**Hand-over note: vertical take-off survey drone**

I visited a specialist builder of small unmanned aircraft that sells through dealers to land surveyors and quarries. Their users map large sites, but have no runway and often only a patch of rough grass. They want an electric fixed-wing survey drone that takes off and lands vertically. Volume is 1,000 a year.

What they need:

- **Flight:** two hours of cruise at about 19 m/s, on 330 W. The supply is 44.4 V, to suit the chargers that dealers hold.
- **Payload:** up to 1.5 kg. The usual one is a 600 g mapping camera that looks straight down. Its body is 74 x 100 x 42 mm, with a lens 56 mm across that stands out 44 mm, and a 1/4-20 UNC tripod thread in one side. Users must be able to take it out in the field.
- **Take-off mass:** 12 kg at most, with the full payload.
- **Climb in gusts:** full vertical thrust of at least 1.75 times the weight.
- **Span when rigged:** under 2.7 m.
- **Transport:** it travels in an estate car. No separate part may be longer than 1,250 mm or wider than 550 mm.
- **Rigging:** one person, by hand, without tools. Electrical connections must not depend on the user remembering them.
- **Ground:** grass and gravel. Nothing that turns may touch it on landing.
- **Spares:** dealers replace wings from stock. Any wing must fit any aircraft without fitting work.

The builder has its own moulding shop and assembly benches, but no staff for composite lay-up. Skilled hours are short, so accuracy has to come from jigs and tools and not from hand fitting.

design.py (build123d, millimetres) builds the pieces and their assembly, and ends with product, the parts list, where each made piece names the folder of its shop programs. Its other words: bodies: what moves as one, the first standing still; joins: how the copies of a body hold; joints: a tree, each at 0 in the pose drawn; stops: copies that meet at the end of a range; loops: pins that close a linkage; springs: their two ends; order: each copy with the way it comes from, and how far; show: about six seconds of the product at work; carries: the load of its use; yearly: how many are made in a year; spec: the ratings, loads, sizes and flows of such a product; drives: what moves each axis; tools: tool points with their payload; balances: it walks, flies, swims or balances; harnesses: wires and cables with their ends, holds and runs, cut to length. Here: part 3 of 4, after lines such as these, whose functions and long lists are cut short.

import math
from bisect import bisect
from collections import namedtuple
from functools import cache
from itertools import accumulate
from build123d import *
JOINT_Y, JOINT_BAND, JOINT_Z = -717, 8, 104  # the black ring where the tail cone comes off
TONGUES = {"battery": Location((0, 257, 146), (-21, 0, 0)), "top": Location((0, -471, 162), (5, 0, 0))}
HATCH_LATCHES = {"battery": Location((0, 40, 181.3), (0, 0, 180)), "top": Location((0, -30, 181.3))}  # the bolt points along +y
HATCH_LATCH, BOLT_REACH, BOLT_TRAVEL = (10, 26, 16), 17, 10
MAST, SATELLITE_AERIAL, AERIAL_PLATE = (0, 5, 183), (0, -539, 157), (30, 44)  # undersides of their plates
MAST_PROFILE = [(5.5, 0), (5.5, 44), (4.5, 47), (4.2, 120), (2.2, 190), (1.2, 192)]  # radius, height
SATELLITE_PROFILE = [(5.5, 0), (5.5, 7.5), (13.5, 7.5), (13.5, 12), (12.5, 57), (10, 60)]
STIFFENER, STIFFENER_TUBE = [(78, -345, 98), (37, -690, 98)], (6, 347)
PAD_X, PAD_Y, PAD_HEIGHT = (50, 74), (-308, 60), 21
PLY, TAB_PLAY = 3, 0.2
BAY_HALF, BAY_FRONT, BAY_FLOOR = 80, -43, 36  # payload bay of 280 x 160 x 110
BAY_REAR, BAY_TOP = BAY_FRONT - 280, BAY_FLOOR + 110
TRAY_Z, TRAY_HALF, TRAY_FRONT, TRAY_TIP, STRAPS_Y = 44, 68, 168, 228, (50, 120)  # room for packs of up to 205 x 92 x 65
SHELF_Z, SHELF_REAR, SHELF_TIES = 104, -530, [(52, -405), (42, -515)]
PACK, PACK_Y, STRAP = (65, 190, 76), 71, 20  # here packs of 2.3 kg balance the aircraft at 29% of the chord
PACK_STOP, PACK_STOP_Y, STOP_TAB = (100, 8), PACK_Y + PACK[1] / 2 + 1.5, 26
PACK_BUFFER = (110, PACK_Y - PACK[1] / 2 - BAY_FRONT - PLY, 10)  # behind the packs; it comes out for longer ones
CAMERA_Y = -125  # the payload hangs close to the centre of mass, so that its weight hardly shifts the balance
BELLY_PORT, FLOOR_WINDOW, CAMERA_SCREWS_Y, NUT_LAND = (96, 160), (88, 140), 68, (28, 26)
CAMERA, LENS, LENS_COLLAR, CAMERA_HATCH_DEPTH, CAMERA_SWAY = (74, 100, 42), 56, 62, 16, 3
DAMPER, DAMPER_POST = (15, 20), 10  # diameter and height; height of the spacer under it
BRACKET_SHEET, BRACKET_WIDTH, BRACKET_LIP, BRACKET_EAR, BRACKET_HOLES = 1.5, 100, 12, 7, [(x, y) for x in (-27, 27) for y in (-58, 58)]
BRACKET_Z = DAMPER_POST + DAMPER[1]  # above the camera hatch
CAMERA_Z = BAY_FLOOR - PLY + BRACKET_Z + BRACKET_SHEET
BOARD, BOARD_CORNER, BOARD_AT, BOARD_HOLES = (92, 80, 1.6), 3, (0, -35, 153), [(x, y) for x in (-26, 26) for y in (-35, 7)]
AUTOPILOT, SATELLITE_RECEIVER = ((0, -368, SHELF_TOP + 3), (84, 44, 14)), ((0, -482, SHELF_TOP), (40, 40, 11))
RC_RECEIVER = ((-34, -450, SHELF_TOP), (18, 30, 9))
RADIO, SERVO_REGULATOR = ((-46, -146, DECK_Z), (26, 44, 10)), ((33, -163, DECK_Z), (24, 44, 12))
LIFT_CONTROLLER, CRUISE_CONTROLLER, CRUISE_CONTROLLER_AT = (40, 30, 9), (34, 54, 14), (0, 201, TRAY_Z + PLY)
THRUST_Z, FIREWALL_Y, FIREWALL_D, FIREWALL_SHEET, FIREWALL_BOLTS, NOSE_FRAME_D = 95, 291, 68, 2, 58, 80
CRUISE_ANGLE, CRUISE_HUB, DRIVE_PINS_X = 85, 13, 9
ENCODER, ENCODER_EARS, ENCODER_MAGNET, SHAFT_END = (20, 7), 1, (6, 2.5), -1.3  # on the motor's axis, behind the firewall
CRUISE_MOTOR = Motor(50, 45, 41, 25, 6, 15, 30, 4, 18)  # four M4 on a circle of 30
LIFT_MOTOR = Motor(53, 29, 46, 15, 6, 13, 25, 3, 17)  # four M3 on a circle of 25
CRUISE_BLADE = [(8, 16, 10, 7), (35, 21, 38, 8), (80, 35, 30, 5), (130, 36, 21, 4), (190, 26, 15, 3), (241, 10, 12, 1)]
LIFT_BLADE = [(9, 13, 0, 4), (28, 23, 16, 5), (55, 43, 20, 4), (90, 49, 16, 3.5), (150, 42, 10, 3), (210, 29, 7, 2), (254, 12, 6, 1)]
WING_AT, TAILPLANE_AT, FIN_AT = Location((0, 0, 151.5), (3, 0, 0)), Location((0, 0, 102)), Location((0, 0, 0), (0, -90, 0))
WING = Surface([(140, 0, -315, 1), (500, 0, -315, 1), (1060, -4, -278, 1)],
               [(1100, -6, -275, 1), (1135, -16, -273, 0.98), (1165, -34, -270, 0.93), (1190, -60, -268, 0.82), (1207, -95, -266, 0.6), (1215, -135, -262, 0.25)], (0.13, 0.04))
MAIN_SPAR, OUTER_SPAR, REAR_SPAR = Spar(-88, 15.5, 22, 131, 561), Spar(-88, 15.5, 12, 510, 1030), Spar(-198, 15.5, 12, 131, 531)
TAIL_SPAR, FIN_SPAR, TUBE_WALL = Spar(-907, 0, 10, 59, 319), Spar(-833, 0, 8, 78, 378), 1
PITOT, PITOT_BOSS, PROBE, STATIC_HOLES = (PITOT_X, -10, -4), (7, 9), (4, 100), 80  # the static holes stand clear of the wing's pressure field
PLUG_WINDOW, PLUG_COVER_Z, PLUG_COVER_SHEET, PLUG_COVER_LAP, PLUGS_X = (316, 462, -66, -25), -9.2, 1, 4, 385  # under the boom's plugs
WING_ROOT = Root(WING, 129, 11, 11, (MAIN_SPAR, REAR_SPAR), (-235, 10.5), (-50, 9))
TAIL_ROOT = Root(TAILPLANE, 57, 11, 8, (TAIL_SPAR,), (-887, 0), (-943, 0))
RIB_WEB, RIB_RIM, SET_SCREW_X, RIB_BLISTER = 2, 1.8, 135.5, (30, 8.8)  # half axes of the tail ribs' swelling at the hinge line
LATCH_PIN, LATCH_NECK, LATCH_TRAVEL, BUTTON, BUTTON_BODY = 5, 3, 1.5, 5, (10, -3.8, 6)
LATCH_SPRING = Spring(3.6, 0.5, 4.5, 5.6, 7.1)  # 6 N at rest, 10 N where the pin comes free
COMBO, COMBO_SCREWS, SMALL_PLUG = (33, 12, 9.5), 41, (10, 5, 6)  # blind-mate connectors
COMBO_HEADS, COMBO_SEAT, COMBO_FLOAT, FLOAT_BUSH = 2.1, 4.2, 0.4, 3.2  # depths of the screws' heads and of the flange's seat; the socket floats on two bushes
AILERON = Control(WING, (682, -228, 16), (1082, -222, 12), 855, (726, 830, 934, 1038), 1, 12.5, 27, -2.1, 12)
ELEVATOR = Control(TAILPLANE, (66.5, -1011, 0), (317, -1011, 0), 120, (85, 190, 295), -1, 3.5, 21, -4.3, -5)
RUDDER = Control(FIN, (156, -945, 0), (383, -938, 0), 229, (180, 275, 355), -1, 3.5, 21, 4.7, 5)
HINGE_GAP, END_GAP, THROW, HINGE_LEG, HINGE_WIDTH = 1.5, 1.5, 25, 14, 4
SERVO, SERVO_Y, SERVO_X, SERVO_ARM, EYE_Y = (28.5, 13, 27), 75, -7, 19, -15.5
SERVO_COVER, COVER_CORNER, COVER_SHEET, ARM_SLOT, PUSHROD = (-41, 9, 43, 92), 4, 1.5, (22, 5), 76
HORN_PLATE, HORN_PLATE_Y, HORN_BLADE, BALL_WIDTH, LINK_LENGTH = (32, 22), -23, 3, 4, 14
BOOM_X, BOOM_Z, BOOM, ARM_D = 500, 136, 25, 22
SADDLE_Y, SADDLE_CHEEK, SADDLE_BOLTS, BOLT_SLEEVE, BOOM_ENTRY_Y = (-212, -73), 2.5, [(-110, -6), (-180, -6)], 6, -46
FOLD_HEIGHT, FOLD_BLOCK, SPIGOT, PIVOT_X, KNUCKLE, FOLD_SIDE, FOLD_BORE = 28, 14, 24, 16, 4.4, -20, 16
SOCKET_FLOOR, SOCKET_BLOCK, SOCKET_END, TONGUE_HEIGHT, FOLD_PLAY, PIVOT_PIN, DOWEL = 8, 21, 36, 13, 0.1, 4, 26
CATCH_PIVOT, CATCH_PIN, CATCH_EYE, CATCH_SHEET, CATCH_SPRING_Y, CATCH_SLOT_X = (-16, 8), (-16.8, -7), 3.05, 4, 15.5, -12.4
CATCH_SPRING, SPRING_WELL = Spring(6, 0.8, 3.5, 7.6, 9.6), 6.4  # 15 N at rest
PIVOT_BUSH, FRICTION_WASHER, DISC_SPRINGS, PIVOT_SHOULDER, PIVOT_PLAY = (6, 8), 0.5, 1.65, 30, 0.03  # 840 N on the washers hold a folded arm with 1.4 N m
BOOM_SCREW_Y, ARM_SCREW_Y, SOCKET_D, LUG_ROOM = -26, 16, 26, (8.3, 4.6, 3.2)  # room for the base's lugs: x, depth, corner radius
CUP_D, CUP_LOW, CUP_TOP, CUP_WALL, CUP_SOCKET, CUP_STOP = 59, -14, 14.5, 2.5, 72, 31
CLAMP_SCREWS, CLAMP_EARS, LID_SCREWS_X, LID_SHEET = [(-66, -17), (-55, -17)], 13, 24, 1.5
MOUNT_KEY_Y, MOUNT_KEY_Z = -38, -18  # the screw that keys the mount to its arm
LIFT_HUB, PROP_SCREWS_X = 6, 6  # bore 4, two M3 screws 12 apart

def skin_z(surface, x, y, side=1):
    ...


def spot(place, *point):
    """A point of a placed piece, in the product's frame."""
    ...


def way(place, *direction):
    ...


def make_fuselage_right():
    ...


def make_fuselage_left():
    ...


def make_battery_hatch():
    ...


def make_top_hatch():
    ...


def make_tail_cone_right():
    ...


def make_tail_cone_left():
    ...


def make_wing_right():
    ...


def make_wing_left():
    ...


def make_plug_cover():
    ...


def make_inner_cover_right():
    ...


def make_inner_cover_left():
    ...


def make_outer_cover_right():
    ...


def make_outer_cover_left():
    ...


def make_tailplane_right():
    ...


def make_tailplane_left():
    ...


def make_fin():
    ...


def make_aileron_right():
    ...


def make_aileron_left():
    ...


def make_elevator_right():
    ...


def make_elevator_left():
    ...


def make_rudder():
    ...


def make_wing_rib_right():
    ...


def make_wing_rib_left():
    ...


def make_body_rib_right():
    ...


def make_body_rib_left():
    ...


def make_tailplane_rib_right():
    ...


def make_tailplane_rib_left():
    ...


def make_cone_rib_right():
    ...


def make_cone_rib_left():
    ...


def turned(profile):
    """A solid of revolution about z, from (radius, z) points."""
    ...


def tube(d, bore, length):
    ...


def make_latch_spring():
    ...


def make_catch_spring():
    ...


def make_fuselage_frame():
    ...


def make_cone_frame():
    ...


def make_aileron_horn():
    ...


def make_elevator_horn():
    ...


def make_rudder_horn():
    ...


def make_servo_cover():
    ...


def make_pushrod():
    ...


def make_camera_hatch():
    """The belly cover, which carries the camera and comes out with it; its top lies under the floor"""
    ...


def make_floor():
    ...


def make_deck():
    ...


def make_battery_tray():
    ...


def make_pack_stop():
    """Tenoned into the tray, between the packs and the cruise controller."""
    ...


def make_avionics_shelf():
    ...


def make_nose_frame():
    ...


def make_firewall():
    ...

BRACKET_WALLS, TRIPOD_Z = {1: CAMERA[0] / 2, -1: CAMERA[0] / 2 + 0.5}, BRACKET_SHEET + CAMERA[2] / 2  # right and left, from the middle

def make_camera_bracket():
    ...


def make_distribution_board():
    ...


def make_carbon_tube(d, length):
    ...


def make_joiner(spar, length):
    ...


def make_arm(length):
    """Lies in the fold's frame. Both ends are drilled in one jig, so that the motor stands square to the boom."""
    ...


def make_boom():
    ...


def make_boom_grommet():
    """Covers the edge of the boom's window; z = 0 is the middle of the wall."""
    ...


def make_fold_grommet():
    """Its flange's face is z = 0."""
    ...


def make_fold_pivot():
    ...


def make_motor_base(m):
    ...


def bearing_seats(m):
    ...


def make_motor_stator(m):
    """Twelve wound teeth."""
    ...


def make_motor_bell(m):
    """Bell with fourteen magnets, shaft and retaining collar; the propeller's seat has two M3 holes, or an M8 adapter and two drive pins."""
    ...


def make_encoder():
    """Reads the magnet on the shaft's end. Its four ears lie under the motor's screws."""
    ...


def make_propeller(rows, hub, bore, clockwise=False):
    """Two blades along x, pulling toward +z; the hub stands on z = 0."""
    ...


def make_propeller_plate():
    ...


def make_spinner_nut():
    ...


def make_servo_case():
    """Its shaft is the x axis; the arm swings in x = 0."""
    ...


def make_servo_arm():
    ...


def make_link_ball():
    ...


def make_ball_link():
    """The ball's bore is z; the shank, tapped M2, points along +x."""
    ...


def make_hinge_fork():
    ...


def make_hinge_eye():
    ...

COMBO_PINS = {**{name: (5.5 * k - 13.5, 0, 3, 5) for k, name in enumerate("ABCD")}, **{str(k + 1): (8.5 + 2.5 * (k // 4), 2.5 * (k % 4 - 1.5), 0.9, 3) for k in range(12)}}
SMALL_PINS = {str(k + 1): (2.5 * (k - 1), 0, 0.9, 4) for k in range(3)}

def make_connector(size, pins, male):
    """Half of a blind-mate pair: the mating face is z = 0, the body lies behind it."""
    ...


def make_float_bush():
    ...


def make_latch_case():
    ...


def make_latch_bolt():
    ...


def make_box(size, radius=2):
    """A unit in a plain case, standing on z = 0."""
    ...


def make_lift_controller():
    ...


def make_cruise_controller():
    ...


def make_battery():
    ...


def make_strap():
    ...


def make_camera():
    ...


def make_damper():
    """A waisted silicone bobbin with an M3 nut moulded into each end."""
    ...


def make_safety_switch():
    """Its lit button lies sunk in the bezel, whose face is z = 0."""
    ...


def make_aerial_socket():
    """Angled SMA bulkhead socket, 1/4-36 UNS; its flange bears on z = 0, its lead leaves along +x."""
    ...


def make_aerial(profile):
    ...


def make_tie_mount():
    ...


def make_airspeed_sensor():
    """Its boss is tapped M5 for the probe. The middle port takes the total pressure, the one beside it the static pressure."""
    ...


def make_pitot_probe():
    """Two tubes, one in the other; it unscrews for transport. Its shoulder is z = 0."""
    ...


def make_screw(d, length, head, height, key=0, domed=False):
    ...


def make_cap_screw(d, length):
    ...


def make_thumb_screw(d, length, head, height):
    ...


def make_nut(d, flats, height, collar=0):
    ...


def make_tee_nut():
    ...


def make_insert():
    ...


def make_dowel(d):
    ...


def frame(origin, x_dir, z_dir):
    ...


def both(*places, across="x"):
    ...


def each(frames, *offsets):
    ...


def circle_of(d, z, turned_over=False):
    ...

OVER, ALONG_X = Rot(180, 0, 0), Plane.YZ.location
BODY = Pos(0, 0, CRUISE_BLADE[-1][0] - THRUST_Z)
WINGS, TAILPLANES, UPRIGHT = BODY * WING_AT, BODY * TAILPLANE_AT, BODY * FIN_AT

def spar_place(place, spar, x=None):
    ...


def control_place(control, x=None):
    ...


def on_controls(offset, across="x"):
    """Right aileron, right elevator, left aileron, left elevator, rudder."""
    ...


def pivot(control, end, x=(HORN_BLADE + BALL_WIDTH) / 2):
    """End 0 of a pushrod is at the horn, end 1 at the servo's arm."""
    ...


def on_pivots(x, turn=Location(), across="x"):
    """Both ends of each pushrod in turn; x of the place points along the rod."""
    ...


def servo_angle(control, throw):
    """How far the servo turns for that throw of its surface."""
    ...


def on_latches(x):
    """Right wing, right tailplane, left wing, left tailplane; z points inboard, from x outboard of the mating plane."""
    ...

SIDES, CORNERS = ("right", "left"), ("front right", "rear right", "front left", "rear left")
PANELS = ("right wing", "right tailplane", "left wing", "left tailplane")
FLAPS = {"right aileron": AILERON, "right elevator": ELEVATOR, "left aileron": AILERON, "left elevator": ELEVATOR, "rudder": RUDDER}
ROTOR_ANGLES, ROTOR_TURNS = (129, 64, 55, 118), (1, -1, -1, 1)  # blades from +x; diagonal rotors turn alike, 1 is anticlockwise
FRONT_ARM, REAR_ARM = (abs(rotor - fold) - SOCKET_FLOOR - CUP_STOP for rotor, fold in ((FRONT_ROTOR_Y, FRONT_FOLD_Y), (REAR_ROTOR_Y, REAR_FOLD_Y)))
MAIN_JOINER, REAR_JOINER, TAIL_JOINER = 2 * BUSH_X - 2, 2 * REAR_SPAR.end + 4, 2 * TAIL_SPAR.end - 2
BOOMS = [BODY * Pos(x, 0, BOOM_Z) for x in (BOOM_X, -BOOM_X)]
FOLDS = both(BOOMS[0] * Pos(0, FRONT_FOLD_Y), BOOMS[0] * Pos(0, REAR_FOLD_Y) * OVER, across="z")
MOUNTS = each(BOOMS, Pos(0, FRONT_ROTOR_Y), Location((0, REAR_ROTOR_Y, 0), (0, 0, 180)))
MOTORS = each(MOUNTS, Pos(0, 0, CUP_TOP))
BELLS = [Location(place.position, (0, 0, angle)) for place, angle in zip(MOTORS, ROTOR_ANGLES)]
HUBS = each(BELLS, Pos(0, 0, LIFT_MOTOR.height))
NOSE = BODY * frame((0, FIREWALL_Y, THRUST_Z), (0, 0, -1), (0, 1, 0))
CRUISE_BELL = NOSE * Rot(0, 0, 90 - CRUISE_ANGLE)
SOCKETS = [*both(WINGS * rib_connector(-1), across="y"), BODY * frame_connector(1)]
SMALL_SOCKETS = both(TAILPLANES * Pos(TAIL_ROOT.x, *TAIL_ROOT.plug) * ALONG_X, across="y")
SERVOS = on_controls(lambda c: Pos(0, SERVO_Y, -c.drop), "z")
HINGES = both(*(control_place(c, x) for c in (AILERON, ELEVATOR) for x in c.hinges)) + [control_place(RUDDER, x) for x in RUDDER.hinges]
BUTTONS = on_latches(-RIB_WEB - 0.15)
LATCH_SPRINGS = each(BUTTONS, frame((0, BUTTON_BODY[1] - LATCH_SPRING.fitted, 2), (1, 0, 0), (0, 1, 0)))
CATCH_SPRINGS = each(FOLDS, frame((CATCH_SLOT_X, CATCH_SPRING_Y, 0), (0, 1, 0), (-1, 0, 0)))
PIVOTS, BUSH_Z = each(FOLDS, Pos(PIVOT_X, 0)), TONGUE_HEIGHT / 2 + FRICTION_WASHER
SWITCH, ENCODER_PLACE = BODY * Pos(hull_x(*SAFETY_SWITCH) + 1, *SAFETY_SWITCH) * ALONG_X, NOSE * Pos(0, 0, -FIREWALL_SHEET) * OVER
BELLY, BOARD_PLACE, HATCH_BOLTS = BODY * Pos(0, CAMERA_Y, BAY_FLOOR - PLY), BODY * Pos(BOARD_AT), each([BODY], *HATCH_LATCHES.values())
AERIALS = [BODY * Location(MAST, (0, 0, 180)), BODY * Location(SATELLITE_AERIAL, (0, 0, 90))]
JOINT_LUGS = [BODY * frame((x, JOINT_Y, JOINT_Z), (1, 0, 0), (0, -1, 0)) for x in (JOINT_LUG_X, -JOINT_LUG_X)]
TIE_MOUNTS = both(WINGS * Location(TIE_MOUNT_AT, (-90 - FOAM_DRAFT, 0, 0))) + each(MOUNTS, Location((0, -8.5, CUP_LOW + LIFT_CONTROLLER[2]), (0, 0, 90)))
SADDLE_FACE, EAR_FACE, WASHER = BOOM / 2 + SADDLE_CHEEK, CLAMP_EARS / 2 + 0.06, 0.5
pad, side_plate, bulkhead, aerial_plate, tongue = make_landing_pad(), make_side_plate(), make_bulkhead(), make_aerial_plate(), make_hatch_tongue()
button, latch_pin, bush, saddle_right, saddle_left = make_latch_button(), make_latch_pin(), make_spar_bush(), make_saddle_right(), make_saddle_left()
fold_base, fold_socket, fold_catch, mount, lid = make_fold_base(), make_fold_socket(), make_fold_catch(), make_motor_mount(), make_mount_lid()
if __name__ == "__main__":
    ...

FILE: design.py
    servo_cover, plug_cover, pushrod, latch_spring, catch_spring = make_servo_cover(), make_plug_cover(), make_pushrod(), make_latch_spring(), make_catch_spring()
    main_spar, outer_spar, rear_spar, tail_spar, fin_spar = (make_carbon_tube(s.d, s.end - s.start) for s in (MAIN_SPAR, OUTER_SPAR, REAR_SPAR, TAIL_SPAR, FIN_SPAR))
    stiffener, boom, front_arm, rear_arm = make_carbon_tube(*STIFFENER_TUBE), make_boom(), make_arm(FRONT_ARM), make_arm(REAR_ARM)
    lift_base, lift_stator, lift_bell = make_motor_base(LIFT_MOTOR), make_motor_stator(LIFT_MOTOR), make_motor_bell(LIFT_MOTOR)
    lift_bearing, cruise_bearing = (tube(m.bearing, m.shaft, 5) for m in (LIFT_MOTOR, CRUISE_MOTOR))
    clockwise, anticlockwise = (make_propeller(LIFT_BLADE, LIFT_HUB, 4, hand) for hand in (True, False))
    propeller_plate, lift_controller = make_propeller_plate(), make_lift_controller()
    servo, servo_arm, ball, link, fork, eye = make_servo_case(), make_servo_arm(), make_link_ball(), make_ball_link(), make_hinge_fork(), make_hinge_eye()
    socket, plug = (make_connector(COMBO, COMBO_PINS, male) for male in (False, True))
    small_socket, small_plug = (make_connector(SMALL_PLUG, SMALL_PINS, male) for male in (False, True))
    latch_case, latch_bolt, battery, strap, aerial_socket = make_latch_case(), make_latch_bolt(), make_battery(), make_strap(), make_aerial_socket()
    m2x10, m4x8 = make_cap_screw(2, 10), make_cap_screw(4, 8)
    m3x6, m3x8, m3x10, m3x12, m3x16, m3x20, m3x35 = (make_cap_screw(3, length) for length in (6, 8, 10, 12, 16, 20, 35))
    button_screw, tapping_screw, set_screw = make_screw(3, 4, 5.7, 1.65, 2, True), make_screw(2.2, 6.5, 4.2, 1.8, 1.2, True), make_screw(3, 6, 3, 0, 1.5)
    thumb_screw, lock_nut, m2_nut, aerial_nut, tee_nut = make_thumb_screw(3, 12, 8, 6), make_nut(3, 5.5, 2.4, 1.6), make_nut(2, 4, 1.6), make_nut(6.35, 8, 2), make_tee_nut()
    insert, spacer, pivot_pin, catch_pin = make_insert(), tube(6, 3.2, 4), make_fold_pivot(), make_dowel(3)
    washer, bolt_sleeve = tube(7, 3.2, WASHER), tube(BOLT_SLEEVE, 3.2, BOOM)
    pivot_bush, friction_washer, disc_springs = tube(PIVOT_BUSH[0] - PIVOT_PLAY, PIVOT_PIN, PIVOT_BUSH[1]), tube(8, 4.2, FRICTION_WASHER), tube(8, 4.2, DISC_SPRINGS)
    fold_grommet, boom_grommet, float_bush, key_screw = make_fold_grommet(), make_boom_grommet(), make_float_bush(), make_screw(3, 8, 5.7, 1.65, 2, True)
    damper, damper_post = make_damper(), tube(8, 3.2, DAMPER_POST)
    assembly = Compound(children=[
        BODY * make_fuselage_right(),  # Fuselage right-1
        BODY * make_fuselage_left(),  # Fuselage left-1
        BODY * make_battery_hatch(),  # Battery hatch-1
        BODY * make_top_hatch(),  # Top hatch-1
        *[BODY * place * Pos(0, 0, -PLY) * tongue for place in TONGUES.values()],  # Hatch tongue
        *[place * latch_case for place in HATCH_BOLTS],  # Hatch latch
        *[place * latch_bolt for place in HATCH_BOLTS],  # Hatch bolt
        *[BODY * place * pad for place in both(Pos(sum(PAD_X) / 2, sum(PAD_Y) / 2), across="y")],  # Landing pad
        *[BODY * place * stiffener for place in both(Plane(STIFFENER[0], z_dir=Vector(STIFFENER[1]) - Vector(STIFFENER[0])).location)],  # Stiffener
        *[BODY * Plane.YZ.offset(x).location * side_plate for x in (BAY_HALF, -BAY_HALF - PLY)],  # Side plate
        *[BODY * Plane.XZ.offset(-y).location * bulkhead for y in (BAY_FRONT + PLY, BAY_REAR)],  # Bulkhead
        BODY * Location((0, 0, BAY_FLOOR - PLY)) * make_floor(),  # Floor-1
        BODY * Location((0, 0, BAY_TOP)) * make_deck(),  # Deck-1
        BODY * Location((0, 0, TRAY_Z)) * make_battery_tray(),  # Battery tray-1
        BODY * Pos(0, PACK_STOP_Y + PLY, TRAY_Z + PLY) * Plane.XZ.location * make_pack_stop(),  # Pack stop-1
        BODY * Location((0, BAY_FRONT + PLY + PACK_BUFFER[1] / 2, TRAY_Z + PLY)) * make_box(PACK_BUFFER),  # Pack buffer-1
        BODY * Location((0, 0, SHELF_Z)) * make_avionics_shelf(),  # Avionics shelf-1
        *[BODY * Location((x, PACK_Y, TRAY_Z + PLY)) * battery for x in (PACK[0] / 2, -PACK[0] / 2)],  # Battery
        *[BODY * Location((0, y, TRAY_Z)) * strap for y in STRAPS_Y],  # Battery strap
        BOARD_PLACE * make_distribution_board(),  # Distribution board-1
        *[BOARD_PLACE * Pos(x, y, -4) * spacer for x, y in BOARD_HOLES],  # Board spacer
        *[BOARD_PLACE * Pos(x, y, BOARD[2]) * m3x10 for x, y in BOARD_HOLES],  # Board screw
        *[BOARD_PLACE * Pos(x, y, -4 - PLY) * OVER * tee_nut for x, y in BOARD_HOLES],  # Board nut
        BODY * Location(AUTOPILOT[0]) * make_box(AUTOPILOT[1], 5),  # Autopilot-1
        BODY * Location(AUTOPILOT[0]) * OVER * make_box((70, 36, 3)),  # Damping pad-1
        BODY * Location(SATELLITE_RECEIVER[0]) * make_box(SATELLITE_RECEIVER[1]),  # Satellite receiver-1
        BODY * Location(RC_RECEIVER[0]) * make_box(RC_RECEIVER[1]),  # RC receiver-1
        BODY * Location(RADIO[0]) * make_box(RADIO[1]),  # Telemetry radio-1
        BODY * Location(SERVO_REGULATOR[0]) * make_box(SERVO_REGULATOR[1]),  # Servo regulator-1
        SWITCH * make_safety_switch(),  # Safety switch-1
        *[BODY * Location(at) * aerial_plate for at in (MAST, SATELLITE_AERIAL)],  # Aerial plate
        *[place * aerial_socket for place in AERIALS],  # Aerial socket
        *[place * Pos(0, 0, PLY) * aerial_nut for place in AERIALS],  # Aerial nut
        AERIALS[0] * Pos(0, 0, PLY + 2) * make_aerial(MAST_PROFILE),  # Telemetry aerial-1
        AERIALS[1] * Pos(0, 0, PLY + 2) * make_aerial(SATELLITE_PROFILE),  # Satellite aerial-1
        BELLY * make_camera_hatch(),  # Camera hatch-1
        *[BELLY * Pos(x, y) * damper_post for x, y in BRACKET_HOLES],  # Damper post
        *[BELLY * Pos(x, y, DAMPER_POST) * damper for x, y in BRACKET_HOLES],  # Camera damper
        BELLY * Pos(0, 0, BRACKET_Z) * make_camera_bracket(),  # Camera bracket-1
        BODY * Location((0, CAMERA_Y, CAMERA_Z)) * make_camera(),  # Camera-1
        BELLY * Pos(BRACKET_WALLS[1] + BRACKET_SHEET, 0, BRACKET_Z + TRIPOD_Z) * ALONG_X * make_screw(6.35, 7, 12, 3, 4, True),  # Tripod screw-1
        *[BELLY * Pos(x, y, -2) * OVER * m3x16 for x, y in BRACKET_HOLES],  # Damper screw
        *[BELLY * Pos(x, y, BRACKET_Z + BRACKET_SHEET) * m3x6 for x, y in BRACKET_HOLES],  # Bracket screw
        *[BELLY * Pos(0, y, PLY) * tee_nut for y in (CAMERA_SCREWS_Y, -CAMERA_SCREWS_Y)],  # Tee nut
        *[BELLY * Pos(0, y, -2) * OVER * thumb_screw for y in (CAMERA_SCREWS_Y, -CAMERA_SCREWS_Y)],  # Thumb screw
        NOSE * Pos(0, 0, -FIREWALL_SHEET - PLY) * make_nose_frame(),  # Nose frame-1
        NOSE * Pos(0, 0, -FIREWALL_SHEET) * make_firewall(),  # Firewall-1
        *[NOSE * place * m3x12 for place in circle_of(FIREWALL_BOLTS, 0)],  # Firewall screw
        *[NOSE * place * washer for place in circle_of(FIREWALL_BOLTS, -FIREWALL_SHEET - PLY, True)],  # Firewall washer
        *[NOSE * place * lock_nut for place in circle_of(FIREWALL_BOLTS, -FIREWALL_SHEET - PLY - WASHER, True)],  # Firewall nut
        NOSE * make_motor_base(CRUISE_MOTOR),  # Cruise motor base-1
        NOSE * make_motor_stator(CRUISE_MOTOR),  # Cruise motor stator-1
        *[NOSE * Pos(0, 0, z) * cruise_bearing for z in bearing_seats(CRUISE_MOTOR)],  # Cruise motor bearing
        CRUISE_BELL * make_motor_bell(CRUISE_MOTOR),  # Cruise motor bell-1
        CRUISE_BELL * Pos(0, 0, SHAFT_END) * OVER * turned([(ENCODER_MAGNET[0] / 2, z) for z in (0, ENCODER_MAGNET[1])]),  # Encoder magnet-1
        ENCODER_PLACE * make_encoder(),  # Parking encoder-1
        *[NOSE * place * m4x8 for place in circle_of(CRUISE_MOTOR.bolts, -FIREWALL_SHEET - ENCODER_EARS, True)],  # Cruise motor screw
        CRUISE_BELL * Pos(0, 0, CRUISE_MOTOR.height) * make_propeller(CRUISE_BLADE, CRUISE_HUB, 8),  # Cruise propeller-1
        CRUISE_BELL * Pos(0, 0, CRUISE_MOTOR.height + CRUISE_HUB) * tube(16, 8.4, 1.6),  # Propeller washer-1
        CRUISE_BELL * Pos(0, 0, CRUISE_MOTOR.height + CRUISE_HUB + 1.6) * make_spinner_nut(),  # Spinner nut-1
        BODY * Location(CRUISE_CONTROLLER_AT) * make_cruise_controller(),  # Cruise controller-1
        WINGS * make_body_rib_right(),  # Body rib right-1
        WINGS * make_body_rib_left(),  # Body rib left-1
        spar_place(WINGS, MAIN_SPAR, RIB_WEB - WING_ROOT.x) * make_carbon_tube(MAIN_SPAR.d, 2 * (WING_ROOT.x - RIB_WEB)),  # Main sleeve-1
        spar_place(WINGS, REAR_SPAR, RIB_WEB - WING_ROOT.x) * make_carbon_tube(REAR_SPAR.d, 2 * (WING_ROOT.x - RIB_WEB)),  # Rear sleeve-1
        spar_place(WINGS, MAIN_SPAR, -MAIN_JOINER / 2) * make_joiner(MAIN_SPAR, MAIN_JOINER),  # Main joiner-1
        spar_place(WINGS, REAR_SPAR, -REAR_JOINER / 2) * make_joiner(REAR_SPAR, REAR_JOINER),  # Rear joiner-1
        *[place * button for place in BUTTONS],  # Latch button
        *[place * latch_pin for place in on_latches(RIB_WEB)],  # Latch pin
        *[place * latch_spring for place in LATCH_SPRINGS],  # Latch spring
        *[place * socket for place in SOCKETS],  # Root socket
        *[place * OVER * plug for place in SOCKETS],  # Root plug
        *[place * Pos(x, 0, -COMBO_SEAT) * float_bush for place in SOCKETS for x in (-COMBO_SCREWS / 2, COMBO_SCREWS / 2)],  # Float bush
        *[place * Pos(x, 0, -COMBO_HEADS) * tapping_screw for place in SOCKETS + each(SOCKETS, OVER) for x in (-COMBO_SCREWS / 2, COMBO_SCREWS / 2)],  # Connector screw

        WINGS * make_wing_right(),  # Wing right-1
        WINGS * make_wing_left(),  # Wing left-1
        WINGS * make_inner_cover_right(),  # Inner cover right-1
        WINGS * make_inner_cover_left(),  # Inner cover left-1
        WINGS * make_outer_cover_right(),  # Outer cover right-1
        WINGS * make_outer_cover_left(),  # Outer cover left-1
        *[place * Pos(0, 0, -PLUG_COVER_SHEET / 2) * plug_cover for place in both(WINGS * Pos(0, 0, PLUG_COVER_Z - PLUG_COVER_SHEET / 2), across="z")],  # Plug cover
        WINGS * make_aileron_right(),  # Aileron right-1
        WINGS * make_aileron_left(),  # Aileron left-1
        WINGS * make_wing_rib_right(),  # Wing rib right-1
        WINGS * make_wing_rib_left(),  # Wing rib left-1
        *[place * main_spar for place in both(spar_place(WINGS, MAIN_SPAR))],  # Main spar
        *[place * outer_spar for place in both(spar_place(WINGS, OUTER_SPAR))],  # Outer spar
        *[place * rear_spar for place in both(spar_place(WINGS, REAR_SPAR))],  # Rear spar
        *[place * bush for place in both(spar_place(WINGS, MAIN_SPAR, MAIN_SPAR.end) * OVER)],  # Spar bush
        *[place * set_screw for place in both(*(WINGS * Pos(SET_SCREW_X, s.y, s.z + s.d / 2 + 6) for s in WING_ROOT.spars))],  # Spar screw
        WINGS * Pos(PITOT) * make_airspeed_sensor(),  # Airspeed sensor-1
        WINGS * Pos(PITOT) * Location((0, PITOT_BOSS[1], 0), (-90, 0, 0)) * make_pitot_probe(),  # Pitot probe-1
        *[place * make_tie_mount() for place in TIE_MOUNTS],  # Tie mount
        *[place * saddle_right for place in BOOMS],  # Saddle right
        *[place * saddle_left for place in BOOMS],  # Saddle left
        *[place * boom for place in BOOMS],  # Boom
        *[place * Pos(0, BOOM_ENTRY_Y, (BOOM - TUBE_WALL) / 2) * boom_grommet for place in BOOMS],  # Boom grommet
        *[place * bolt_sleeve for place in both(*(BOOMS[0] * Pos(-BOOM / 2, y, z) * ALONG_X for y, z in SADDLE_BOLTS))],  # Bolt sleeve
        *[place * m3x35 for place in both(*(BOOMS[0] * Pos(SADDLE_FACE, y, z) * ALONG_X for y, z in SADDLE_BOLTS))],  # Saddle bolt
        *[place * lock_nut for place in both(*(BOOMS[0] * Pos(-SADDLE_FACE, y, z) * ALONG_X * OVER for y, z in SADDLE_BOLTS))],  # Saddle nut
        *[place * fold_base for place in FOLDS],  # Fold base
        *[place * fold_socket for place in FOLDS],  # Fold socket
        *[place * fold_catch for place in FOLDS],  # Fold catch
        *[place * catch_spring for place in CATCH_SPRINGS],  # Catch spring
        *[place * fold_grommet for place in each(FOLDS, Rot(90, 0, 0), Rot(-90, 0, 0))],  # Fold grommet
        *[place * friction_washer for place in each(PIVOTS, Pos(0, 0, TONGUE_HEIGHT / 2), Pos(0, 0, -BUSH_Z))],  # Friction washer
        *[place * Pos(0, 0, BUSH_Z) * pivot_bush for place in PIVOTS],  # Pivot bush
        *[place * Pos(0, 0, BUSH_Z + PIVOT_BUSH[1]) * disc_springs for place in PIVOTS],  # Disc springs
        *[place * Pos(0, 0, BUSH_Z + PIVOT_BUSH[1] + DISC_SPRINGS) * pivot_pin for place in PIVOTS],  # Fold pivot
        *[place * Pos(0, 0, -FOLD_HEIGHT / 2) * OVER * washer for place in PIVOTS],  # Pivot washer
        *[place * Pos(0, 0, -FOLD_HEIGHT / 2 - WASHER) * OVER * lock_nut for place in PIVOTS],  # Pivot nut
        *[place * Pos(*CATCH_PIN, -DOWEL / 2) * catch_pin for place in FOLDS],  # Catch pin
        *[place * Pos(*CATCH_PIVOT, -DOWEL / 2) * catch_pin for place in FOLDS],  # Catch pivot
        *[place * button_screw for place in each(FOLDS, Pos(0, BOOM_SCREW_Y, BOOM / 2), Pos(0, BOOM_SCREW_Y, -BOOM / 2) * OVER)],  # Boom screw
        *[place * button_screw for place in each(FOLDS, Pos(0, ARM_SCREW_Y, FOLD_HEIGHT / 2), Pos(0, ARM_SCREW_Y, -FOLD_HEIGHT / 2) * OVER)],  # Arm screw
        *[place * front_arm for place in FOLDS[::2]],  # Front arm
        *[place * rear_arm for place in FOLDS[1::2]],  # Rear arm
        *[place * mount for place in MOUNTS],  # Motor mount
        *[place * Pos(0, MOUNT_KEY_Y, MOUNT_KEY_Z) * OVER * key_screw for place in MOUNTS],  # Key screw
        *[place * Pos(0, *at) * ALONG_X * turn * Pos(0, 0, EAR_FACE) * washer for place in MOUNTS for turn in (Location(), OVER) for at in CLAMP_SCREWS],  # Clamp washer
        *[place * Pos(EAR_FACE + WASHER, *at) * ALONG_X * m3x20 for place in MOUNTS for at in CLAMP_SCREWS],  # Clamp screw
        *[place * Pos(-EAR_FACE - WASHER, *at) * ALONG_X * OVER * lock_nut for place in MOUNTS for at in CLAMP_SCREWS],  # Clamp nut
        *[place * Pos(0, 0, CUP_LOW - LID_SHEET) * lid for place in MOUNTS],  # Mount lid
        *[place * Pos(x, 0, CUP_LOW - LID_SHEET) * OVER * tapping_screw for place in MOUNTS for x in (-LID_SCREWS_X, LID_SCREWS_X)],  # Lid screw
        *[place * Pos(0, 0, CUP_LOW) * lift_controller for place in MOUNTS],  # Lift controller
        *[place * lift_base for place in MOTORS],  # Lift motor base
        *[place * lift_stator for place in MOTORS],  # Lift motor stator
        *[place * Pos(0, 0, z) * lift_bearing for place in MOTORS for z in bearing_seats(LIFT_MOTOR)],  # Lift motor bearing
        *[place * lift_bell for place in BELLS],  # Lift motor bell
        *[place * washer for place in each(MOTORS, *circle_of(LIFT_MOTOR.bolts, -3, True))],  # Lift motor washer
        *[place * m3x8 for place in each(MOTORS, *circle_of(LIFT_MOTOR.bolts, -3 - WASHER, True))],  # Lift motor screw
        *[place * clockwise for place, turn in zip(HUBS, ROTOR_TURNS) if turn < 0],  # Propeller CW
        *[place * anticlockwise for place, turn in zip(HUBS, ROTOR_TURNS) if turn > 0],  # Propeller CCW
        *[place * Pos(0, 0, LIFT_HUB) * propeller_plate for place in HUBS],  # Propeller plate
        *[place * Pos(x, 0, LIFT_HUB + 2) * m3x12 for place in HUBS for x in (-PROP_SCREWS_X, PROP_SCREWS_X)],  # Propeller screw
        BODY * make_fuselage_frame(),  # Fuselage frame-1
        BODY * make_cone_frame(),  # Cone frame-1
        *[place * insert for place in JOINT_LUGS],  # Insert
        *[place * Pos(0, 0, JOINT_BAND) * thumb_screw for place in JOINT_LUGS],  # Thumb screw
        BODY * make_tail_cone_right(),  # Tail cone right-1
        BODY * make_tail_cone_left(),  # Tail cone left-1
        UPRIGHT * make_fin(),  # Fin-1
        UPRIGHT * make_rudder(),  # Rudder-1
        spar_place(UPRIGHT, FIN_SPAR) * fin_spar,  # Fin spar-1
        TAILPLANES * make_cone_rib_right(),  # Cone rib right-1
        TAILPLANES * make_cone_rib_left(),  # Cone rib left-1
        spar_place(TAILPLANES, TAIL_SPAR, RIB_WEB - TAIL_ROOT.x) * make_carbon_tube(TAIL_SPAR.d, 2 * (TAIL_ROOT.x - RIB_WEB)),  # Tail sleeve-1
        spar_place(TAILPLANES, TAIL_SPAR, -TAIL_JOINER / 2) * make_joiner(TAIL_SPAR, TAIL_JOINER),  # Tail joiner-1
        *[place * small_socket for place in SMALL_SOCKETS],  # Tailplane socket
        *[place * OVER * small_plug for place in SMALL_SOCKETS],  # Tailplane plug
        TAILPLANES * make_tailplane_right(),  # Tailplane right-1
        TAILPLANES * make_tailplane_left(),  # Tailplane left-1
        TAILPLANES * make_elevator_right(),  # Elevator right-1
        TAILPLANES * make_elevator_left(),  # Elevator left-1
        TAILPLANES * make_tailplane_rib_right(),  # Tailplane rib right-1
        TAILPLANES * make_tailplane_rib_left(),  # Tailplane rib left-1
        *[place * tail_spar for place in both(spar_place(TAILPLANES, TAIL_SPAR))],  # Tail spar
        *[place * fork for place in HINGES],  # Hinge fork
        *[place * eye for place in HINGES],  # Hinge eye
        *[place * servo for place in SERVOS],  # Servo
        *[place * servo_arm for place in on_controls(lambda c: Pos(0, SERVO_Y, -c.drop), "y")],  # Servo arm
        *[place * servo_cover for place in on_controls(lambda c: Pos(0, 0, -c.drop - (SERVO[1] + COVER_SHEET) / 2), "z")],  # Servo cover
        *[place * make_aileron_horn() for place in both(control_place(AILERON))],  # Aileron horn
        *[place * make_elevator_horn() for place in both(control_place(ELEVATOR))],  # Elevator horn
        control_place(RUDDER) * make_rudder_horn(),  # Rudder horn-1
        *[place * pushrod for place in on_controls(lambda c: frame((pivot(c, 0) + pivot(c, 1)) / 2, (1, 0, 0), pivot(c, 1) - pivot(c, 0)))],  # Pushrod
        *[place * link for place in on_pivots((HORN_BLADE + BALL_WIDTH) / 2, across="z")],  # Ball link
        *[place * ball for place in on_pivots((HORN_BLADE + BALL_WIDTH) / 2)],  # Link ball
        *[place * m2x10 for place in on_pivots(HORN_BLADE / 2 + BALL_WIDTH)],  # Link screw
        *[place * m2_nut for place in on_pivots(-HORN_BLADE / 2, OVER)],  # Link nut
        *[place * m2_nut for place in on_pivots((HORN_BLADE + BALL_WIDTH) / 2, Pos(LINK_LENGTH, 0) * ALONG_X)],  # Rod nut
    ])


# ================================================================ product: pieces
def made(material, finish, *names):
    return {name: {"folder": name.lower().replace(" ", "_"), "material": material, "finish": finish} for name in names}


def handed(*names):
    return [f"{name} {side}" for name in names for side in SIDES]


def bought(name, material, finish, grams, *threads):
    return {"bought": name, "material": material, "finish": finish, "grams": grams, **({"threads": list(threads)} if threads else {})}


def thread(d, pitch, start, end, male=False):
    return {"male": male, "d": d, "pitch": pitch, "from": list(start), "to": list(end)}


def carbon(d, length, work=""):
    grams = round(math.pi * (d - TUBE_WALL) * TUBE_WALL * length * 0.00155, 1)
    return bought(f"carbon fibre tube {d} x {TUBE_WALL}, cut to {length}{work}", "carbon fibre", CARBON, grams)


def motor_threads(m, pitch):
    return [thread(m.screw, pitch, spot(place, 0, 0, 0), spot(place, 0, 0, m.screw + 2)) for place in circle_of(m.bolts, 0)]


def standard(size, *names):
    return {name: {"bought": size} for name in names}


WHITE, BLACK, CARBON, ANODISED = "#d6dcf0 plastic", "#1e1e22 plastic", "#242629 plastic", "black anodised"
LIFT_UNIT = "brushless outrunner motor 4615, 170 KV, 50 V 25 A, propeller pilot 4"
# 0.064 N m an amp. At full throttle on 44.4 V the propeller takes 1.5 N m and 24 A at 6000 rpm; on full packs the controller's limit holds it to 1.65 N m
CRUISE_UNIT = "brushless outrunner motor 4125, 150 KV, 50 V 26 A, M8 adapter with two drive pins"
SERVO_UNIT, HINGE_UNIT, LINK_UNIT = "hobby servo mini 20 g, metal gears, 6 V, 0.4 N m", "pinned nylon hinge point 4 x 28", "ball link M2, ball 5, bore 2"
LATCH_UNIT, SOCKET_UNIT = "sprung hatch latch 26 x 10, bolt 3", "blind-mate socket on float bushes, 125 V, 4 contacts of 40 A and 12 of 3 A"
SMA_PITCH = 25.4 / 36

pieces = {
    **made("foam", WHITE, *handed("Fuselage", "Tail cone", "Wing", "Inner cover", "Outer cover", "Aileron", "Tailplane", "Elevator"), "Battery hatch", "Top hatch", "Fin", "Rudder"),
    **made("foam", "#2a2a28 plastic", "Landing pad"),
    **made("PA6", BLACK, *handed("Wing rib", "Body rib", "Tailplane rib", "Cone rib"), "Fuselage frame", "Cone frame", "Aileron horn", "Elevator horn", "Rudder horn"),
    **made("PA6-GF30", BLACK, *handed("Saddle"), "Motor mount"),
    **made("ABS", BLACK, "Camera hatch", "Servo cover", "Plug cover"),
    **made("acetal (POM)", BLACK, "Latch button"),
    **made("plywood", "plywood", "Side plate", "Bulkhead", "Floor", "Deck", "Battery tray", "Pack stop", "Avionics shelf", "Aerial plate", "Hatch tongue", "Nose frame"),
    **made("aluminium 6061-T6", ANODISED, "Fold base", "Fold socket", "Firewall"),
    **made("stainless steel 420", "blackened steel", "Fold catch"),
    **made("aluminium 5052-H32", ANODISED, "Mount lid", "Camera bracket"),
    **made("phenolic laminate", "#5a3a22 plastic", "Spar bush"),
    **made("stainless steel 303", "stainless steel", "Latch pin"),
    **made("stainless steel 304", "stainless steel", "Pushrod", "Latch spring", "Catch spring"),
    **made("FR4", "green", "Distribution board"),
    **{name: carbon(s.d, s.end - s.start) for name, s in (("Main spar", MAIN_SPAR), ("Outer spar", OUTER_SPAR), ("Rear spar", REAR_SPAR), ("Tail spar", TAIL_SPAR), ("Fin spar", FIN_SPAR))},
    **{f"{name} sleeve": carbon(s.d, 2 * (root.x - RIB_WEB)) for name, s, root in (("Main", MAIN_SPAR, WING_ROOT), ("Rear", REAR_SPAR, WING_ROOT), ("Tail", TAIL_SPAR, TAIL_ROOT))},
    **{f"{name} joiner": carbon(s.d - 2 * TUBE_WALL, length, ", ground 0.1 under size")
       for name, s, length in (("Main", MAIN_SPAR, MAIN_JOINER), ("Rear", REAR_SPAR, REAR_JOINER), ("Tail", TAIL_SPAR, TAIL_JOINER))},
    "Stiffener": carbon(*STIFFENER_TUBE), "Front arm": carbon(ARM_D, FRONT_ARM, " and drilled"), "Rear arm": carbon(ARM_D, REAR_ARM, " and drilled"),
    "Boom": bought("square carbon fibre tube 25 x 25 x 1, cut to 340 and drilled", "carbon fibre", CARBON, 48),
    "Lift motor base": bought(LIFT_UNIT, "aluminium 7075", ANODISED, 24, *motor_threads(LIFT_MOTOR, 0.5)),
    "Lift motor stator": bought(LIFT_UNIT, "copper on silicon steel", "copper", 98),
    "Lift motor bearing": bought(LIFT_UNIT, "steel", "steel", 2.7),
    "Lift motor bell": bought(LIFT_UNIT, "aluminium and steel", "#3a3a3e paint", 72,
                              *(thread(3, 0.5, (x, 0, LIFT_MOTOR.height), (x, 0, LIFT_MOTOR.height - 5)) for x in (-PROP_SCREWS_X, PROP_SCREWS_X))),
    "Cruise motor base": bought(CRUISE_UNIT, "aluminium 7075", ANODISED, 32, *motor_threads(CRUISE_MOTOR, 0.7)),
    "Cruise motor stator": bought(CRUISE_UNIT, "copper on silicon steel", "copper", 165),
    "Cruise motor bearing": bought(CRUISE_UNIT, "steel", "steel", 3.8),
    "Cruise motor bell": bought(CRUISE_UNIT, "aluminium and steel", "#3a3a3e paint", 120, thread(8, 1.25, (0, 0, CRUISE_MOTOR.height + 26), (0, 0, CRUISE_MOTOR.height + 10), True)),
    "Propeller CW": bought("carbon propeller 20 x 6.5 inch, clockwise", "carbon fibre", BLACK, 42),
    "Propeller CCW": bought("carbon propeller 20 x 6.5 inch, anticlockwise", "carbon fibre", BLACK, 42),
    "Cruise propeller": bought("electric propeller 19 x 10 inch, bore 8, two pin holes", "PA6-GF30", "#4a4a48 plastic", 85),
    "Propeller plate": bought("propeller cover plate 22 x 2, holes 12 apart", "aluminium", "aluminium", 2),
    "Spinner nut": bought("spinner nut M8, 24 x 32", "aluminium", "aluminium", 19, thread(8, 1.25, (0, 0, 0), (0, 0, 14))),
    "Lift controller": bought("brushless speed controller 12S 50 V 40 A, current limit set to 25 A", "circuit board in sleeve", BLACK, 32),
    "Cruise controller": bought("brushless speed controller 12S 50 V 60 A, current limit set to 26 A, with heat sink and encoder input for propeller parking",
                                "circuit board and aluminium", ANODISED, 62),
    "Parking encoder": bought("absolute magnetic encoder, 12 bit, 5 V, for a motor with four M4 on 30", "circuit board and aluminium", ANODISED, 5),
    "Encoder magnet": bought("diametric magnet 6 x 2.5", "neodymium", "nickel", 0.5),
    "Servo": bought(SERVO_UNIT, "PA6-GF30", BLACK, 19), "Servo arm": bought(SERVO_UNIT, "PA6-GF30", BLACK, 1.5),
    "Hinge fork": bought(HINGE_UNIT, "PA6", "#8c919c plastic", 0.25), "Hinge eye": bought(HINGE_UNIT, "PA6", "#8c919c plastic", 0.25),
    "Ball link": bought(LINK_UNIT, "PA6", BLACK, 0.2, thread(2, 0.4, (LINK_LENGTH, 0, 0), (5, 0, 0))), "Link ball": bought(LINK_UNIT, "brass", "brass", 0.4),
    "Hatch latch": bought(LATCH_UNIT, "PA6", "#9a9fad plastic", 3), "Hatch bolt": bought(LATCH_UNIT, "stainless steel", "stainless steel", 3),
    "Battery": bought("lithium polymer battery 6S 22.2 V 22 Ah, high-energy cells for 90 A, with AWG8 lead and anti-spark XT90", "lithium polymer cells", "#30343c plastic", 2300),
    "Battery strap": {**bought("hook-and-loop strap 20 x 500", "fabric", "black fabric", 8), "flexible": True},
    "Autopilot": bought("autopilot with gyroscopes, accelerometers and barometer, 5 V 2.5 W", "circuit board in case", "#34363b plastic", 48),
    "Damping pad": bought("self-adhesive damping foam 70 x 36 x 3", "foam", "#555555 plastic", 1),
    "Pack buffer": bought("self-adhesive hard EVA strip 16 x 10, cut to 110", "foam", "#555555 plastic", 2.6),
    "Camera damper": bought("silicone vibration damper 15 x 20, M3 female at both ends, 8 N/mm, 20 N", "silicone and steel", "#3b5f9e plastic", 4,
                            thread(3, 0.5, (0, 0, 0), (0, 0, 6)), thread(3, 0.5, (0, 0, DAMPER[1]), (0, 0, DAMPER[1] - 6))),
    "Damper post": bought("round spacer M3 x 10, bore 3.2, outside 8, aluminium", "aluminium", ANODISED, 1.1),
    "Satellite receiver": bought("RTK satellite receiver with compass, 5 V 1 W", "circuit board in case", "#34363b plastic", 24),
    "RC receiver": bought("radio control receiver, SBUS, with built-in aerial, 5 V 0.5 W", "circuit board in case", BLACK, 6),
    "Telemetry radio": bought("telemetry radio 900 MHz, 5 V 2.5 W", "circuit board in case", "aluminium", 24),
    "Servo regulator": bought("switching regulator, 12S to 6 V 10 A", "circuit board in case", "#27477d plastic", 28),
    "Safety switch": bought("panel arming button 12 with lamp and buzzer, 3.3 V", "circuit board in case", "#b3261e plastic", 5),
    "Airspeed sensor": bought("digital airspeed sensor with coaxial M5 probe socket, 5 V", "aluminium and plastic", "aluminium", 8,
                              thread(5, 0.8, (0, PITOT_BOSS[1], 0), (0, PITOT_BOSS[1] - 7, 0))),
    "Pitot probe": bought("pitot-static probe 4 x 100, M5", "aluminium", "aluminium", 3, thread(5, 0.8, (0, 0, 0), (0, 0, -7), True)),
    "Camera": bought("full-frame mapping camera with 35 mm lens and its own cell", "magnesium and glass", BLACK, 600,
                     thread(6.35, 1.27, (CAMERA[0] / 2, 0, CAMERA[2] / 2), (CAMERA[0] / 2 - 7, 0, CAMERA[2] / 2))),
    "Tripod screw": bought("camera screw 1/4-20 UNC x 7", "stainless steel", "stainless steel", 3, thread(6.35, 1.27, (0, 0, 0), (0, 0, -7), True)),
    "Aerial socket": bought("angled SMA bulkhead socket", "brass", "brass", 4, thread(6.35, SMA_PITCH, (0, 0, 10), (0, 0, 1), True)),
    "Aerial nut": bought("SMA panel nut 1/4-36", "brass", "brass", 0.4, thread(6.35, SMA_PITCH, (0, 0, 0), (0, 0, 2))),
    "Telemetry aerial": bought("whip aerial 900 MHz, 192 long, SMA", "plastic and brass", BLACK, 16, thread(6.35, SMA_PITCH, (0, 0, 0), (0, 0, 6))),
    "Satellite aerial": bought("helical satellite aerial 27 x 60, SMA", "plastic and brass", BLACK, 18, thread(6.35, SMA_PITCH, (0, 0, 0), (0, 0, 6))),
    "Root socket": bought(SOCKET_UNIT, "PBT-GF30", BLACK, 10), "Float bush": bought(SOCKET_UNIT, "stainless steel", "stainless steel", 0.15),
    "Root plug": bought("blind-mate plug, 125 V, 4 contacts of 40 A and 12 of 3 A", "PBT-GF30", BLACK, 10),
    "Tailplane socket": bought("blind-mate socket, 3 contacts of 3 A", "PBT-GF30", BLACK, 0.7),
    "Tailplane plug": bought("blind-mate plug, 3 contacts of 3 A", "PBT-GF30", BLACK, 0.7),
    "Thumb screw": bought("knurled thumb screw M3 x 12, head 8 x 6", "stainless steel", "blackened steel", 2.8, thread(3, 0.5, (0, 0, 0), (0, 0, -12), True)),
    "Tie mount": bought("self-adhesive cable tie mount 13 x 13", "PA6", "natural white nylon", 0.5),
    **{name: bought("tee nut M3 x 3", "steel", "zinc steel", 0.7, thread(3, 0.5, (0, 0, -2.8), (0, 0, 1))) for name in ("Tee nut", "Board nut")},
    "Board spacer": bought("round spacer M3 x 4, bore 3.2, outside 6, nylon", "pa6", "natural white nylon", 0.1),
    "Bolt sleeve": bought("round spacer M3 x 25, bore 3.2, outside 6, aluminium", "aluminium", ANODISED, 1.4),
    "Catch pin": bought("hardened stainless dowel pin ISO 8734, 3 x 26", "stainless steel 420, hardened", "stainless steel", 1.4),
    "Fold pivot": bought("shoulder screw 4 x 30, M3", "stainless steel", "blackened steel", 4, thread(3, 0.5, (0, 0, -PIVOT_SHOULDER), (0, 0, -PIVOT_SHOULDER - 7), True)),
    "Pivot bush": bought("plain bush 4 x 6 x 8", "stainless steel", "blackened steel", 1),
    "Friction washer": bought("fibre washer 4.2 x 8 x 0.5", "vulcanised fibre", "#7a2e22 plastic", 0.03),
    "Disc springs": bought("four nested disc springs DIN 2093 A8, 8 x 4.2 x 0.4, 1.8 high when free", "spring steel", "blackened steel", 0.5),
    "Fold grommet": bought("flanged cable bush 13 x 16 x 7, flange 19 x 2", "rubber EPDM", "black rubber", 0.7),
    "Boom grommet": bought("oblong grommet for a hole of 19 x 36 in a wall of 1", "rubber EPDM", "black rubber", 0.6),
    **standard("ISO4762 M2x10", "Link screw"), **standard("ISO4032 M2", "Link nut", "Rod nut"),
    **standard("ISO4762 M3x8", "Lift motor screw"), **standard("ISO4762 M3x6", "Bracket screw"), **standard("ISO4762 M3x12", "Propeller screw", "Firewall screw"),
    **standard("ISO4762 M3x10", "Board screw"), **standard("ISO4762 M3x16", "Damper screw"), **standard("ISO4762 M3x20", "Clamp screw"),
    **standard("ISO4762 M3x35", "Saddle bolt"), **standard("ISO4762 M4x8", "Cruise motor screw"),
    **standard("ISO10511 M3", "Pivot nut", "Firewall nut", "Saddle nut", "Clamp nut"), **standard("ISO7089 M8", "Propeller washer"),
    **standard("ISO7380 M3x4", "Boom screw", "Arm screw"), **standard("TAPPING 2.2x6.5", "Connector screw", "Lid screw"), **standard("ISO4026 M3x6", "Spar screw"),
    **standard("ISO7380 M3x8", "Key screw"), **standard("ISO2338 3x26", "Catch pivot"), **standard("INSERT M3x4", "Insert"),
    **standard("ISO7089 M3", "Lift motor washer", "Clamp washer", "Pivot washer", "Firewall washer"),
}
for side, x in zip(SIDES, (SET_SCREW_X, -SET_SCREW_X)):
    pieces[f"Wing rib {side}"]["threads"] = [thread(3, 0.5, (x, s.y, skin_z(WING, x, s.y)), (x, s.y, s.z + s.d / 2)) for s in WING_ROOT.spars]

# ================================================================ product: bodies, joints, joins and order of assembly
UP, DOWN, RIGHT, LEFT, AHEAD, ASTERN = [0, 0, 1], [0, 0, -1], [1, 0, 0], [-1, 0, 0], [0, 1, 0], [0, -1, 0]
OUTBOARD, INBOARD, UNDER_WING = (RIGHT, LEFT), (LEFT, RIGHT), way(WING_AT, *DOWN)
ARMS = ("Front arm-1", "Rear arm-1", "Front arm-2", "Rear arm-2")
PROPELLERS = ("Propeller CCW-1", "Propeller CW-1", "Propeller CW-2", "Propeller CCW-2")
FIXED_FOAM = ("Wing right-1", "Tailplane right-1", "Wing left-1", "Tailplane left-1", "Fin-1")
MOVING_FOAM = ("Aileron right-1", "Elevator right-1", "Aileron left-1", "Elevator left-1", "Rudder-1")
HORNS = ("Aileron horn-1", "Elevator horn-1", "Aileron horn-2", "Elevator horn-2", "Rudder horn-1")
INNER_RIBS = ("Body rib right-1", "Cone rib right-1", "Body rib left-1", "Cone rib left-1")
OUTER_RIBS = ("Wing rib right-1", "Tailplane rib right-1", "Wing rib left-1", "Tailplane rib left-1")
FIRST_HINGE = [1, *(1 + n for n in accumulate(len(c.hinges) for c in FLAPS.values()))]
FOLD_ANGLE, CATCH_ANGLE = 90, 17

bodies, joints, stops, loops, springs, drives, joins = {"fuselage": ["Fuselage right-1"]}, [], [], [], [], [], []


def nth(k, *names, per=1):
    """The copies of those pieces that belong to unit k, counted from 0, when each unit has per of them."""
    return [f"{name}-{k * per + n + 1}" for name in names for n in range(per)]


def put(copies, direction, travel=40, **more):
    return {"put": [copies] if isinstance(copies, str) else copies, "from": direction, "travel": travel, **more}


def group(name, first, *steps):
    return {"group": name, "steps": [{"put": [first]}, *steps]}


def join(how, copy, *others):
    joins.extend([copy, other, how] for other in others)


def joint(name, kind, on, copies, place, axis, at=(0, 0, 0), **more):
    bodies[name] = list(copies)
    joints.append({"name": name, "type": kind, "on": on, "moves": name, "at": spot(place, *at), "axis": way(place, *axis), **more})


def seated(copy, spring, place, fixed, moving):
    springs.append({"copy": copy, "from": [fixed, spot(place, 0, 0, 0)], "to": [moving, spot(place, 0, 0, spring.fitted)]})


def hinges_of(k, name):
    return [f"{name}-{n}" for n in range(FIRST_HINGE[k], FIRST_HINGE[k + 1])]


# Wings and tailplane halves slide off their joiners once their buttons are pressed
for k, panel in enumerate(PANELS):
    joint(f"{panel} latch", "slide", "fuselage", nth(k, "Latch button"), BUTTONS[k], (0, -1, 0), range=[0, LATCH_TRAVEL])
    joint(panel, "slide", "fuselage", [FIXED_FOAM[k], OUTER_RIBS[k], *nth(k, "Latch pin")], BUTTONS[k], (0, 0, -1),
          range=[0, (REAR_JOINER, TAIL_JOINER)[k % 2] / 2], comes_out=True, after={f"{panel} latch": LATCH_TRAVEL}, holds_by=nth(k, "Latch button", "Latch pin"))
    stops += [{"joint": panel, "at": 0, "between": [OUTER_RIBS[k], INNER_RIBS[k]]},
              {"joint": f"{panel} latch", "at": LATCH_TRAVEL, "between": [*nth(k, "Latch button"), INNER_RIBS[k]]}]
    seated(f"Latch spring-{k + 1}", LATCH_SPRING, LATCH_SPRINGS[k], "fuselage", f"{panel} latch")
    join("glue", OUTER_RIBS[k], FIXED_FOAM[k], *nth(k, "Latch pin"))

for k, (name, place) in enumerate(zip(HATCH_LATCHES, HATCH_BOLTS)):
    joint(f"{name} hatch bolt", "slide", "fuselage", nth(k, "Hatch bolt"), place, (0, -1, 0), range=[0, BOLT_TRAVEL], holds_by=nth(k, "Hatch latch", "Hatch bolt"))
    join("glue", f"{name.capitalize()} hatch-1", *nth(k, "Hatch latch", "Hatch tongue"))
    join("rests", f"{name.capitalize()} hatch-1", "Fuselage right-1", "Fuselage left-1")

for k, (flap, control) in enumerate(FLAPS.items()):
    parent, sense = (*PANELS, "fuselage")[k], -1 if flap.startswith("left") else 1
    hinge, ends = on_controls(lambda c: Location())[k], on_pivots((HORN_BLADE + BALL_WIDTH) / 2)[2 * k:2 * k + 2]
    bodies[parent] += nth(k, "Servo", "Servo cover") + hinges_of(k, "Hinge fork")
    joint(flap, "hinge", parent, [MOVING_FOAM[k], HORNS[k], *hinges_of(k, "Hinge eye"), *nth(2 * k, "Link ball", "Link screw", "Link nut")], hinge, RIGHT, range=[-THROW, THROW])
    joint(f"{flap} servo", "hinge", parent, nth(k, "Servo arm") + nth(2 * k + 1, "Link ball", "Link screw", "Link nut"), SERVOS[k], (sense, 0, 0),
          range=[servo_angle(control, -THROW), servo_angle(control, THROW)])
    joint(f"{flap} pushrod", "hinge", f"{flap} servo", nth(k, "Pushrod") + nth(k, "Ball link", "Rod nut", per=2), ends[1], (0, 0, sense))
    loops.append({"between": [f"{flap} pushrod", flap], "at": spot(ends[0], 0, 0, 0), "axis": way(hinge, *RIGHT)})
    drives.append({"joint": f"{flap} servo", "by": nth(k, "Servo", "Servo arm"), "rated": 0.3, "peak": 0.4, "speed": 430})
    join("glue", FIXED_FOAM[k], *nth(k, "Servo", "Servo cover"), *hinges_of(k, "Hinge fork"))  # servo and cover by double-sided tape, which peels off
    join("glue", MOVING_FOAM[k], HORNS[k], *hinges_of(k, "Hinge eye"))

# The arms fold outward along the wing, with the catch pressed and the blades in line; the friction washers keep them folded
for k, corner in enumerate(CORNERS):
    wing, arm = f"{SIDES[k // 2]} wing", f"{corner} arm"
    bodies[wing] += [*nth(k, "Fold base", "Fold pivot", "Pivot bush", "Disc springs", "Pivot washer", "Pivot nut", "Catch pin"),
                     *nth(k, "Boom screw", "Friction washer", per=2), *nth(2 * k, "Fold grommet")]
    joint(arm, "hinge", wing, [ARMS[k], *nth(k, "Fold socket", "Catch pivot", "Motor mount", "Mount lid", "Lift controller", "Lift motor base", "Lift motor stator"),
                               *nth(k, "Arm screw", "Clamp screw", "Clamp nut", "Lid screw", "Lift motor bearing", per=2),
                               *nth(k, "Lift motor screw", "Lift motor washer", "Clamp washer", per=4),
                               *nth(k, "Catch spring", "Key screw"), *nth(2 * k + 1, "Fold grommet"), *nth(k + 2, "Tie mount")],
          FOLDS[k], DOWN, (PIVOT_X, 0, 0), range=[0, FOLD_ANGLE], after={f"{corner} catch": CATCH_ANGLE, f"{corner} rotor": (90 - ROTOR_ANGLES[k]) * ROTOR_TURNS[k]},
          holds_by=nth(k, "Fold catch", "Catch pin"))
    joint(f"{corner} catch", "hinge", arm, nth(k, "Fold catch"), FOLDS[k], DOWN, (*CATCH_PIVOT, 0), range=[0, CATCH_ANGLE])
    joint(f"{corner} rotor", "hinge", arm, [PROPELLERS[k], *nth(k, "Lift motor bell", "Propeller plate"), *nth(k, "Propeller screw", per=2)], MOTORS[k], (0, 0, ROTOR_TURNS[k]))
    stops.append({"joint": arm, "at": 0, "between": nth(k, "Fold socket", "Fold base")})
    seated(f"Catch spring-{k + 1}", CATCH_SPRING, CATCH_SPRINGS[k], arm, f"{corner} catch")
    drives.append({"joint": f"{corner} rotor", "by": nth(k, "Lift motor stator", "Lift motor bell"), "rated": 0.8, "peak": 1.4, "speed": 36000})
    join("glue", ARMS[k], *nth(k, "Fold socket"))
    join("glue", f"Boom-{k // 2 + 1}", *nth(k, "Fold base"))
    join("clamp", *nth(k, "Motor mount"), ARMS[k])
    join("press", *nth(k, "Fold base", "Catch pin"))  # both dowels lie 1 deep, and the holes' mouths are staked over them
    join("press", *nth(k, "Fold socket", "Catch pivot"))
    for half, grommet in zip(nth(k, "Fold base", "Fold socket"), nth(k, "Fold grommet", per=2)):
        join("glue", half, grommet)
    join("glue", *nth(k, "Mount lid", "Lift controller"))  # by heat-conducting tape
    join("glue", *nth(k, "Lift controller"), *nth(k + 2, "Tie mount"))

# The nose propeller reaches below the pads, so its controller parks it level for landing. The encoder gives it the shaft's angle; the drive pins clock the blades to that
joint("cruise propeller", "hinge", "fuselage", nth(0, "Cruise motor bell", "Encoder magnet", "Cruise propeller", "Propeller washer", "Spinner nut"), NOSE, UP)
drives.append({"joint": "cruise propeller", "by": nth(0, "Cruise motor stator", "Cruise motor bell"), "rated": 1.0, "peak": 1.65, "speed": 36000})

for k, side in enumerate(SIDES):
    spars = nth(k, "Main spar", "Rear spar")
    bodies[f"{side} wing"] += [*nth(0, f"Inner cover {side}", f"Outer cover {side}"), *spars, *nth(k, "Outer spar", "Spar bush", "Saddle right", "Saddle left", "Boom", "Root plug", "Tie mount"),
                               *nth(k, "Boom grommet", "Plug cover"), *nth(k, "Spar screw", "Bolt sleeve", "Saddle bolt", "Saddle nut", per=2), *nth(k + 3, "Connector screw", per=2)]
    bodies[f"{side} tailplane"] += nth(k, "Tail spar", "Tailplane plug")
    join("glue", *nth(0, f"Wing {side}", f"Inner cover {side}", f"Outer cover {side}"), *spars, *nth(k, "Outer spar", "Tie mount"))
    join("glue", *nth(k, "Spar bush", "Main spar", "Outer spar"))
    join("glue", f"Inner cover {side}-1", *nth(k, "Plug cover"))  # by double-sided tape, which peels off
    join("glue", *nth(k, "Boom"), *nth(k, "Bolt sleeve", per=2))
    for spar in spars:  # the rib's set screws only locate the spars while the glue sets
        join("glue", spar, f"Wing rib {side}-1", *nth(k, "Saddle right", "Saddle left"))
    join("glue", *nth(0, f"Fuselage {side}", f"Body rib {side}", "Fuselage frame", "Nose frame", "Floor", "Battery tray", "Avionics shelf"),
         *nth(k, "Side plate", "Stiffener", "Landing pad"), *nth(0, "Aerial plate", per=2))
    for sleeve in ("Main sleeve-1", "Rear sleeve-1"):
        join("glue", sleeve, f"Body rib {side}-1", *nth(k, "Side plate"))
    join("glue", *nth(k, "Side plate"), "Bulkhead-1", "Bulkhead-2", "Deck-1")
    join("glue", *nth(0, f"Tail cone {side}", f"Cone rib {side}", "Cone frame", "Fin", "Fin spar"))
    join("glue", f"Cone rib {side}-1", "Tail sleeve-1", *nth(k, "Tailplane socket"))
    join("glue", f"Tailplane rib {side}-1", *nth(k, "Tail spar", "Tailplane plug"))  # a jig sets plug and socket in line with the spar
    join("glue", f"Tailplane {side}-1", *nth(k, "Tail spar"))
    join("tie", *nth(k, "Battery strap"), "Battery-1", "Battery-2", "Battery tray-1")  # closed by hook and loop
bodies["right wing"] += ["Airspeed sensor-1", "Pitot probe-1"]
join("glue", "Fin-1", "Fin spar-1")
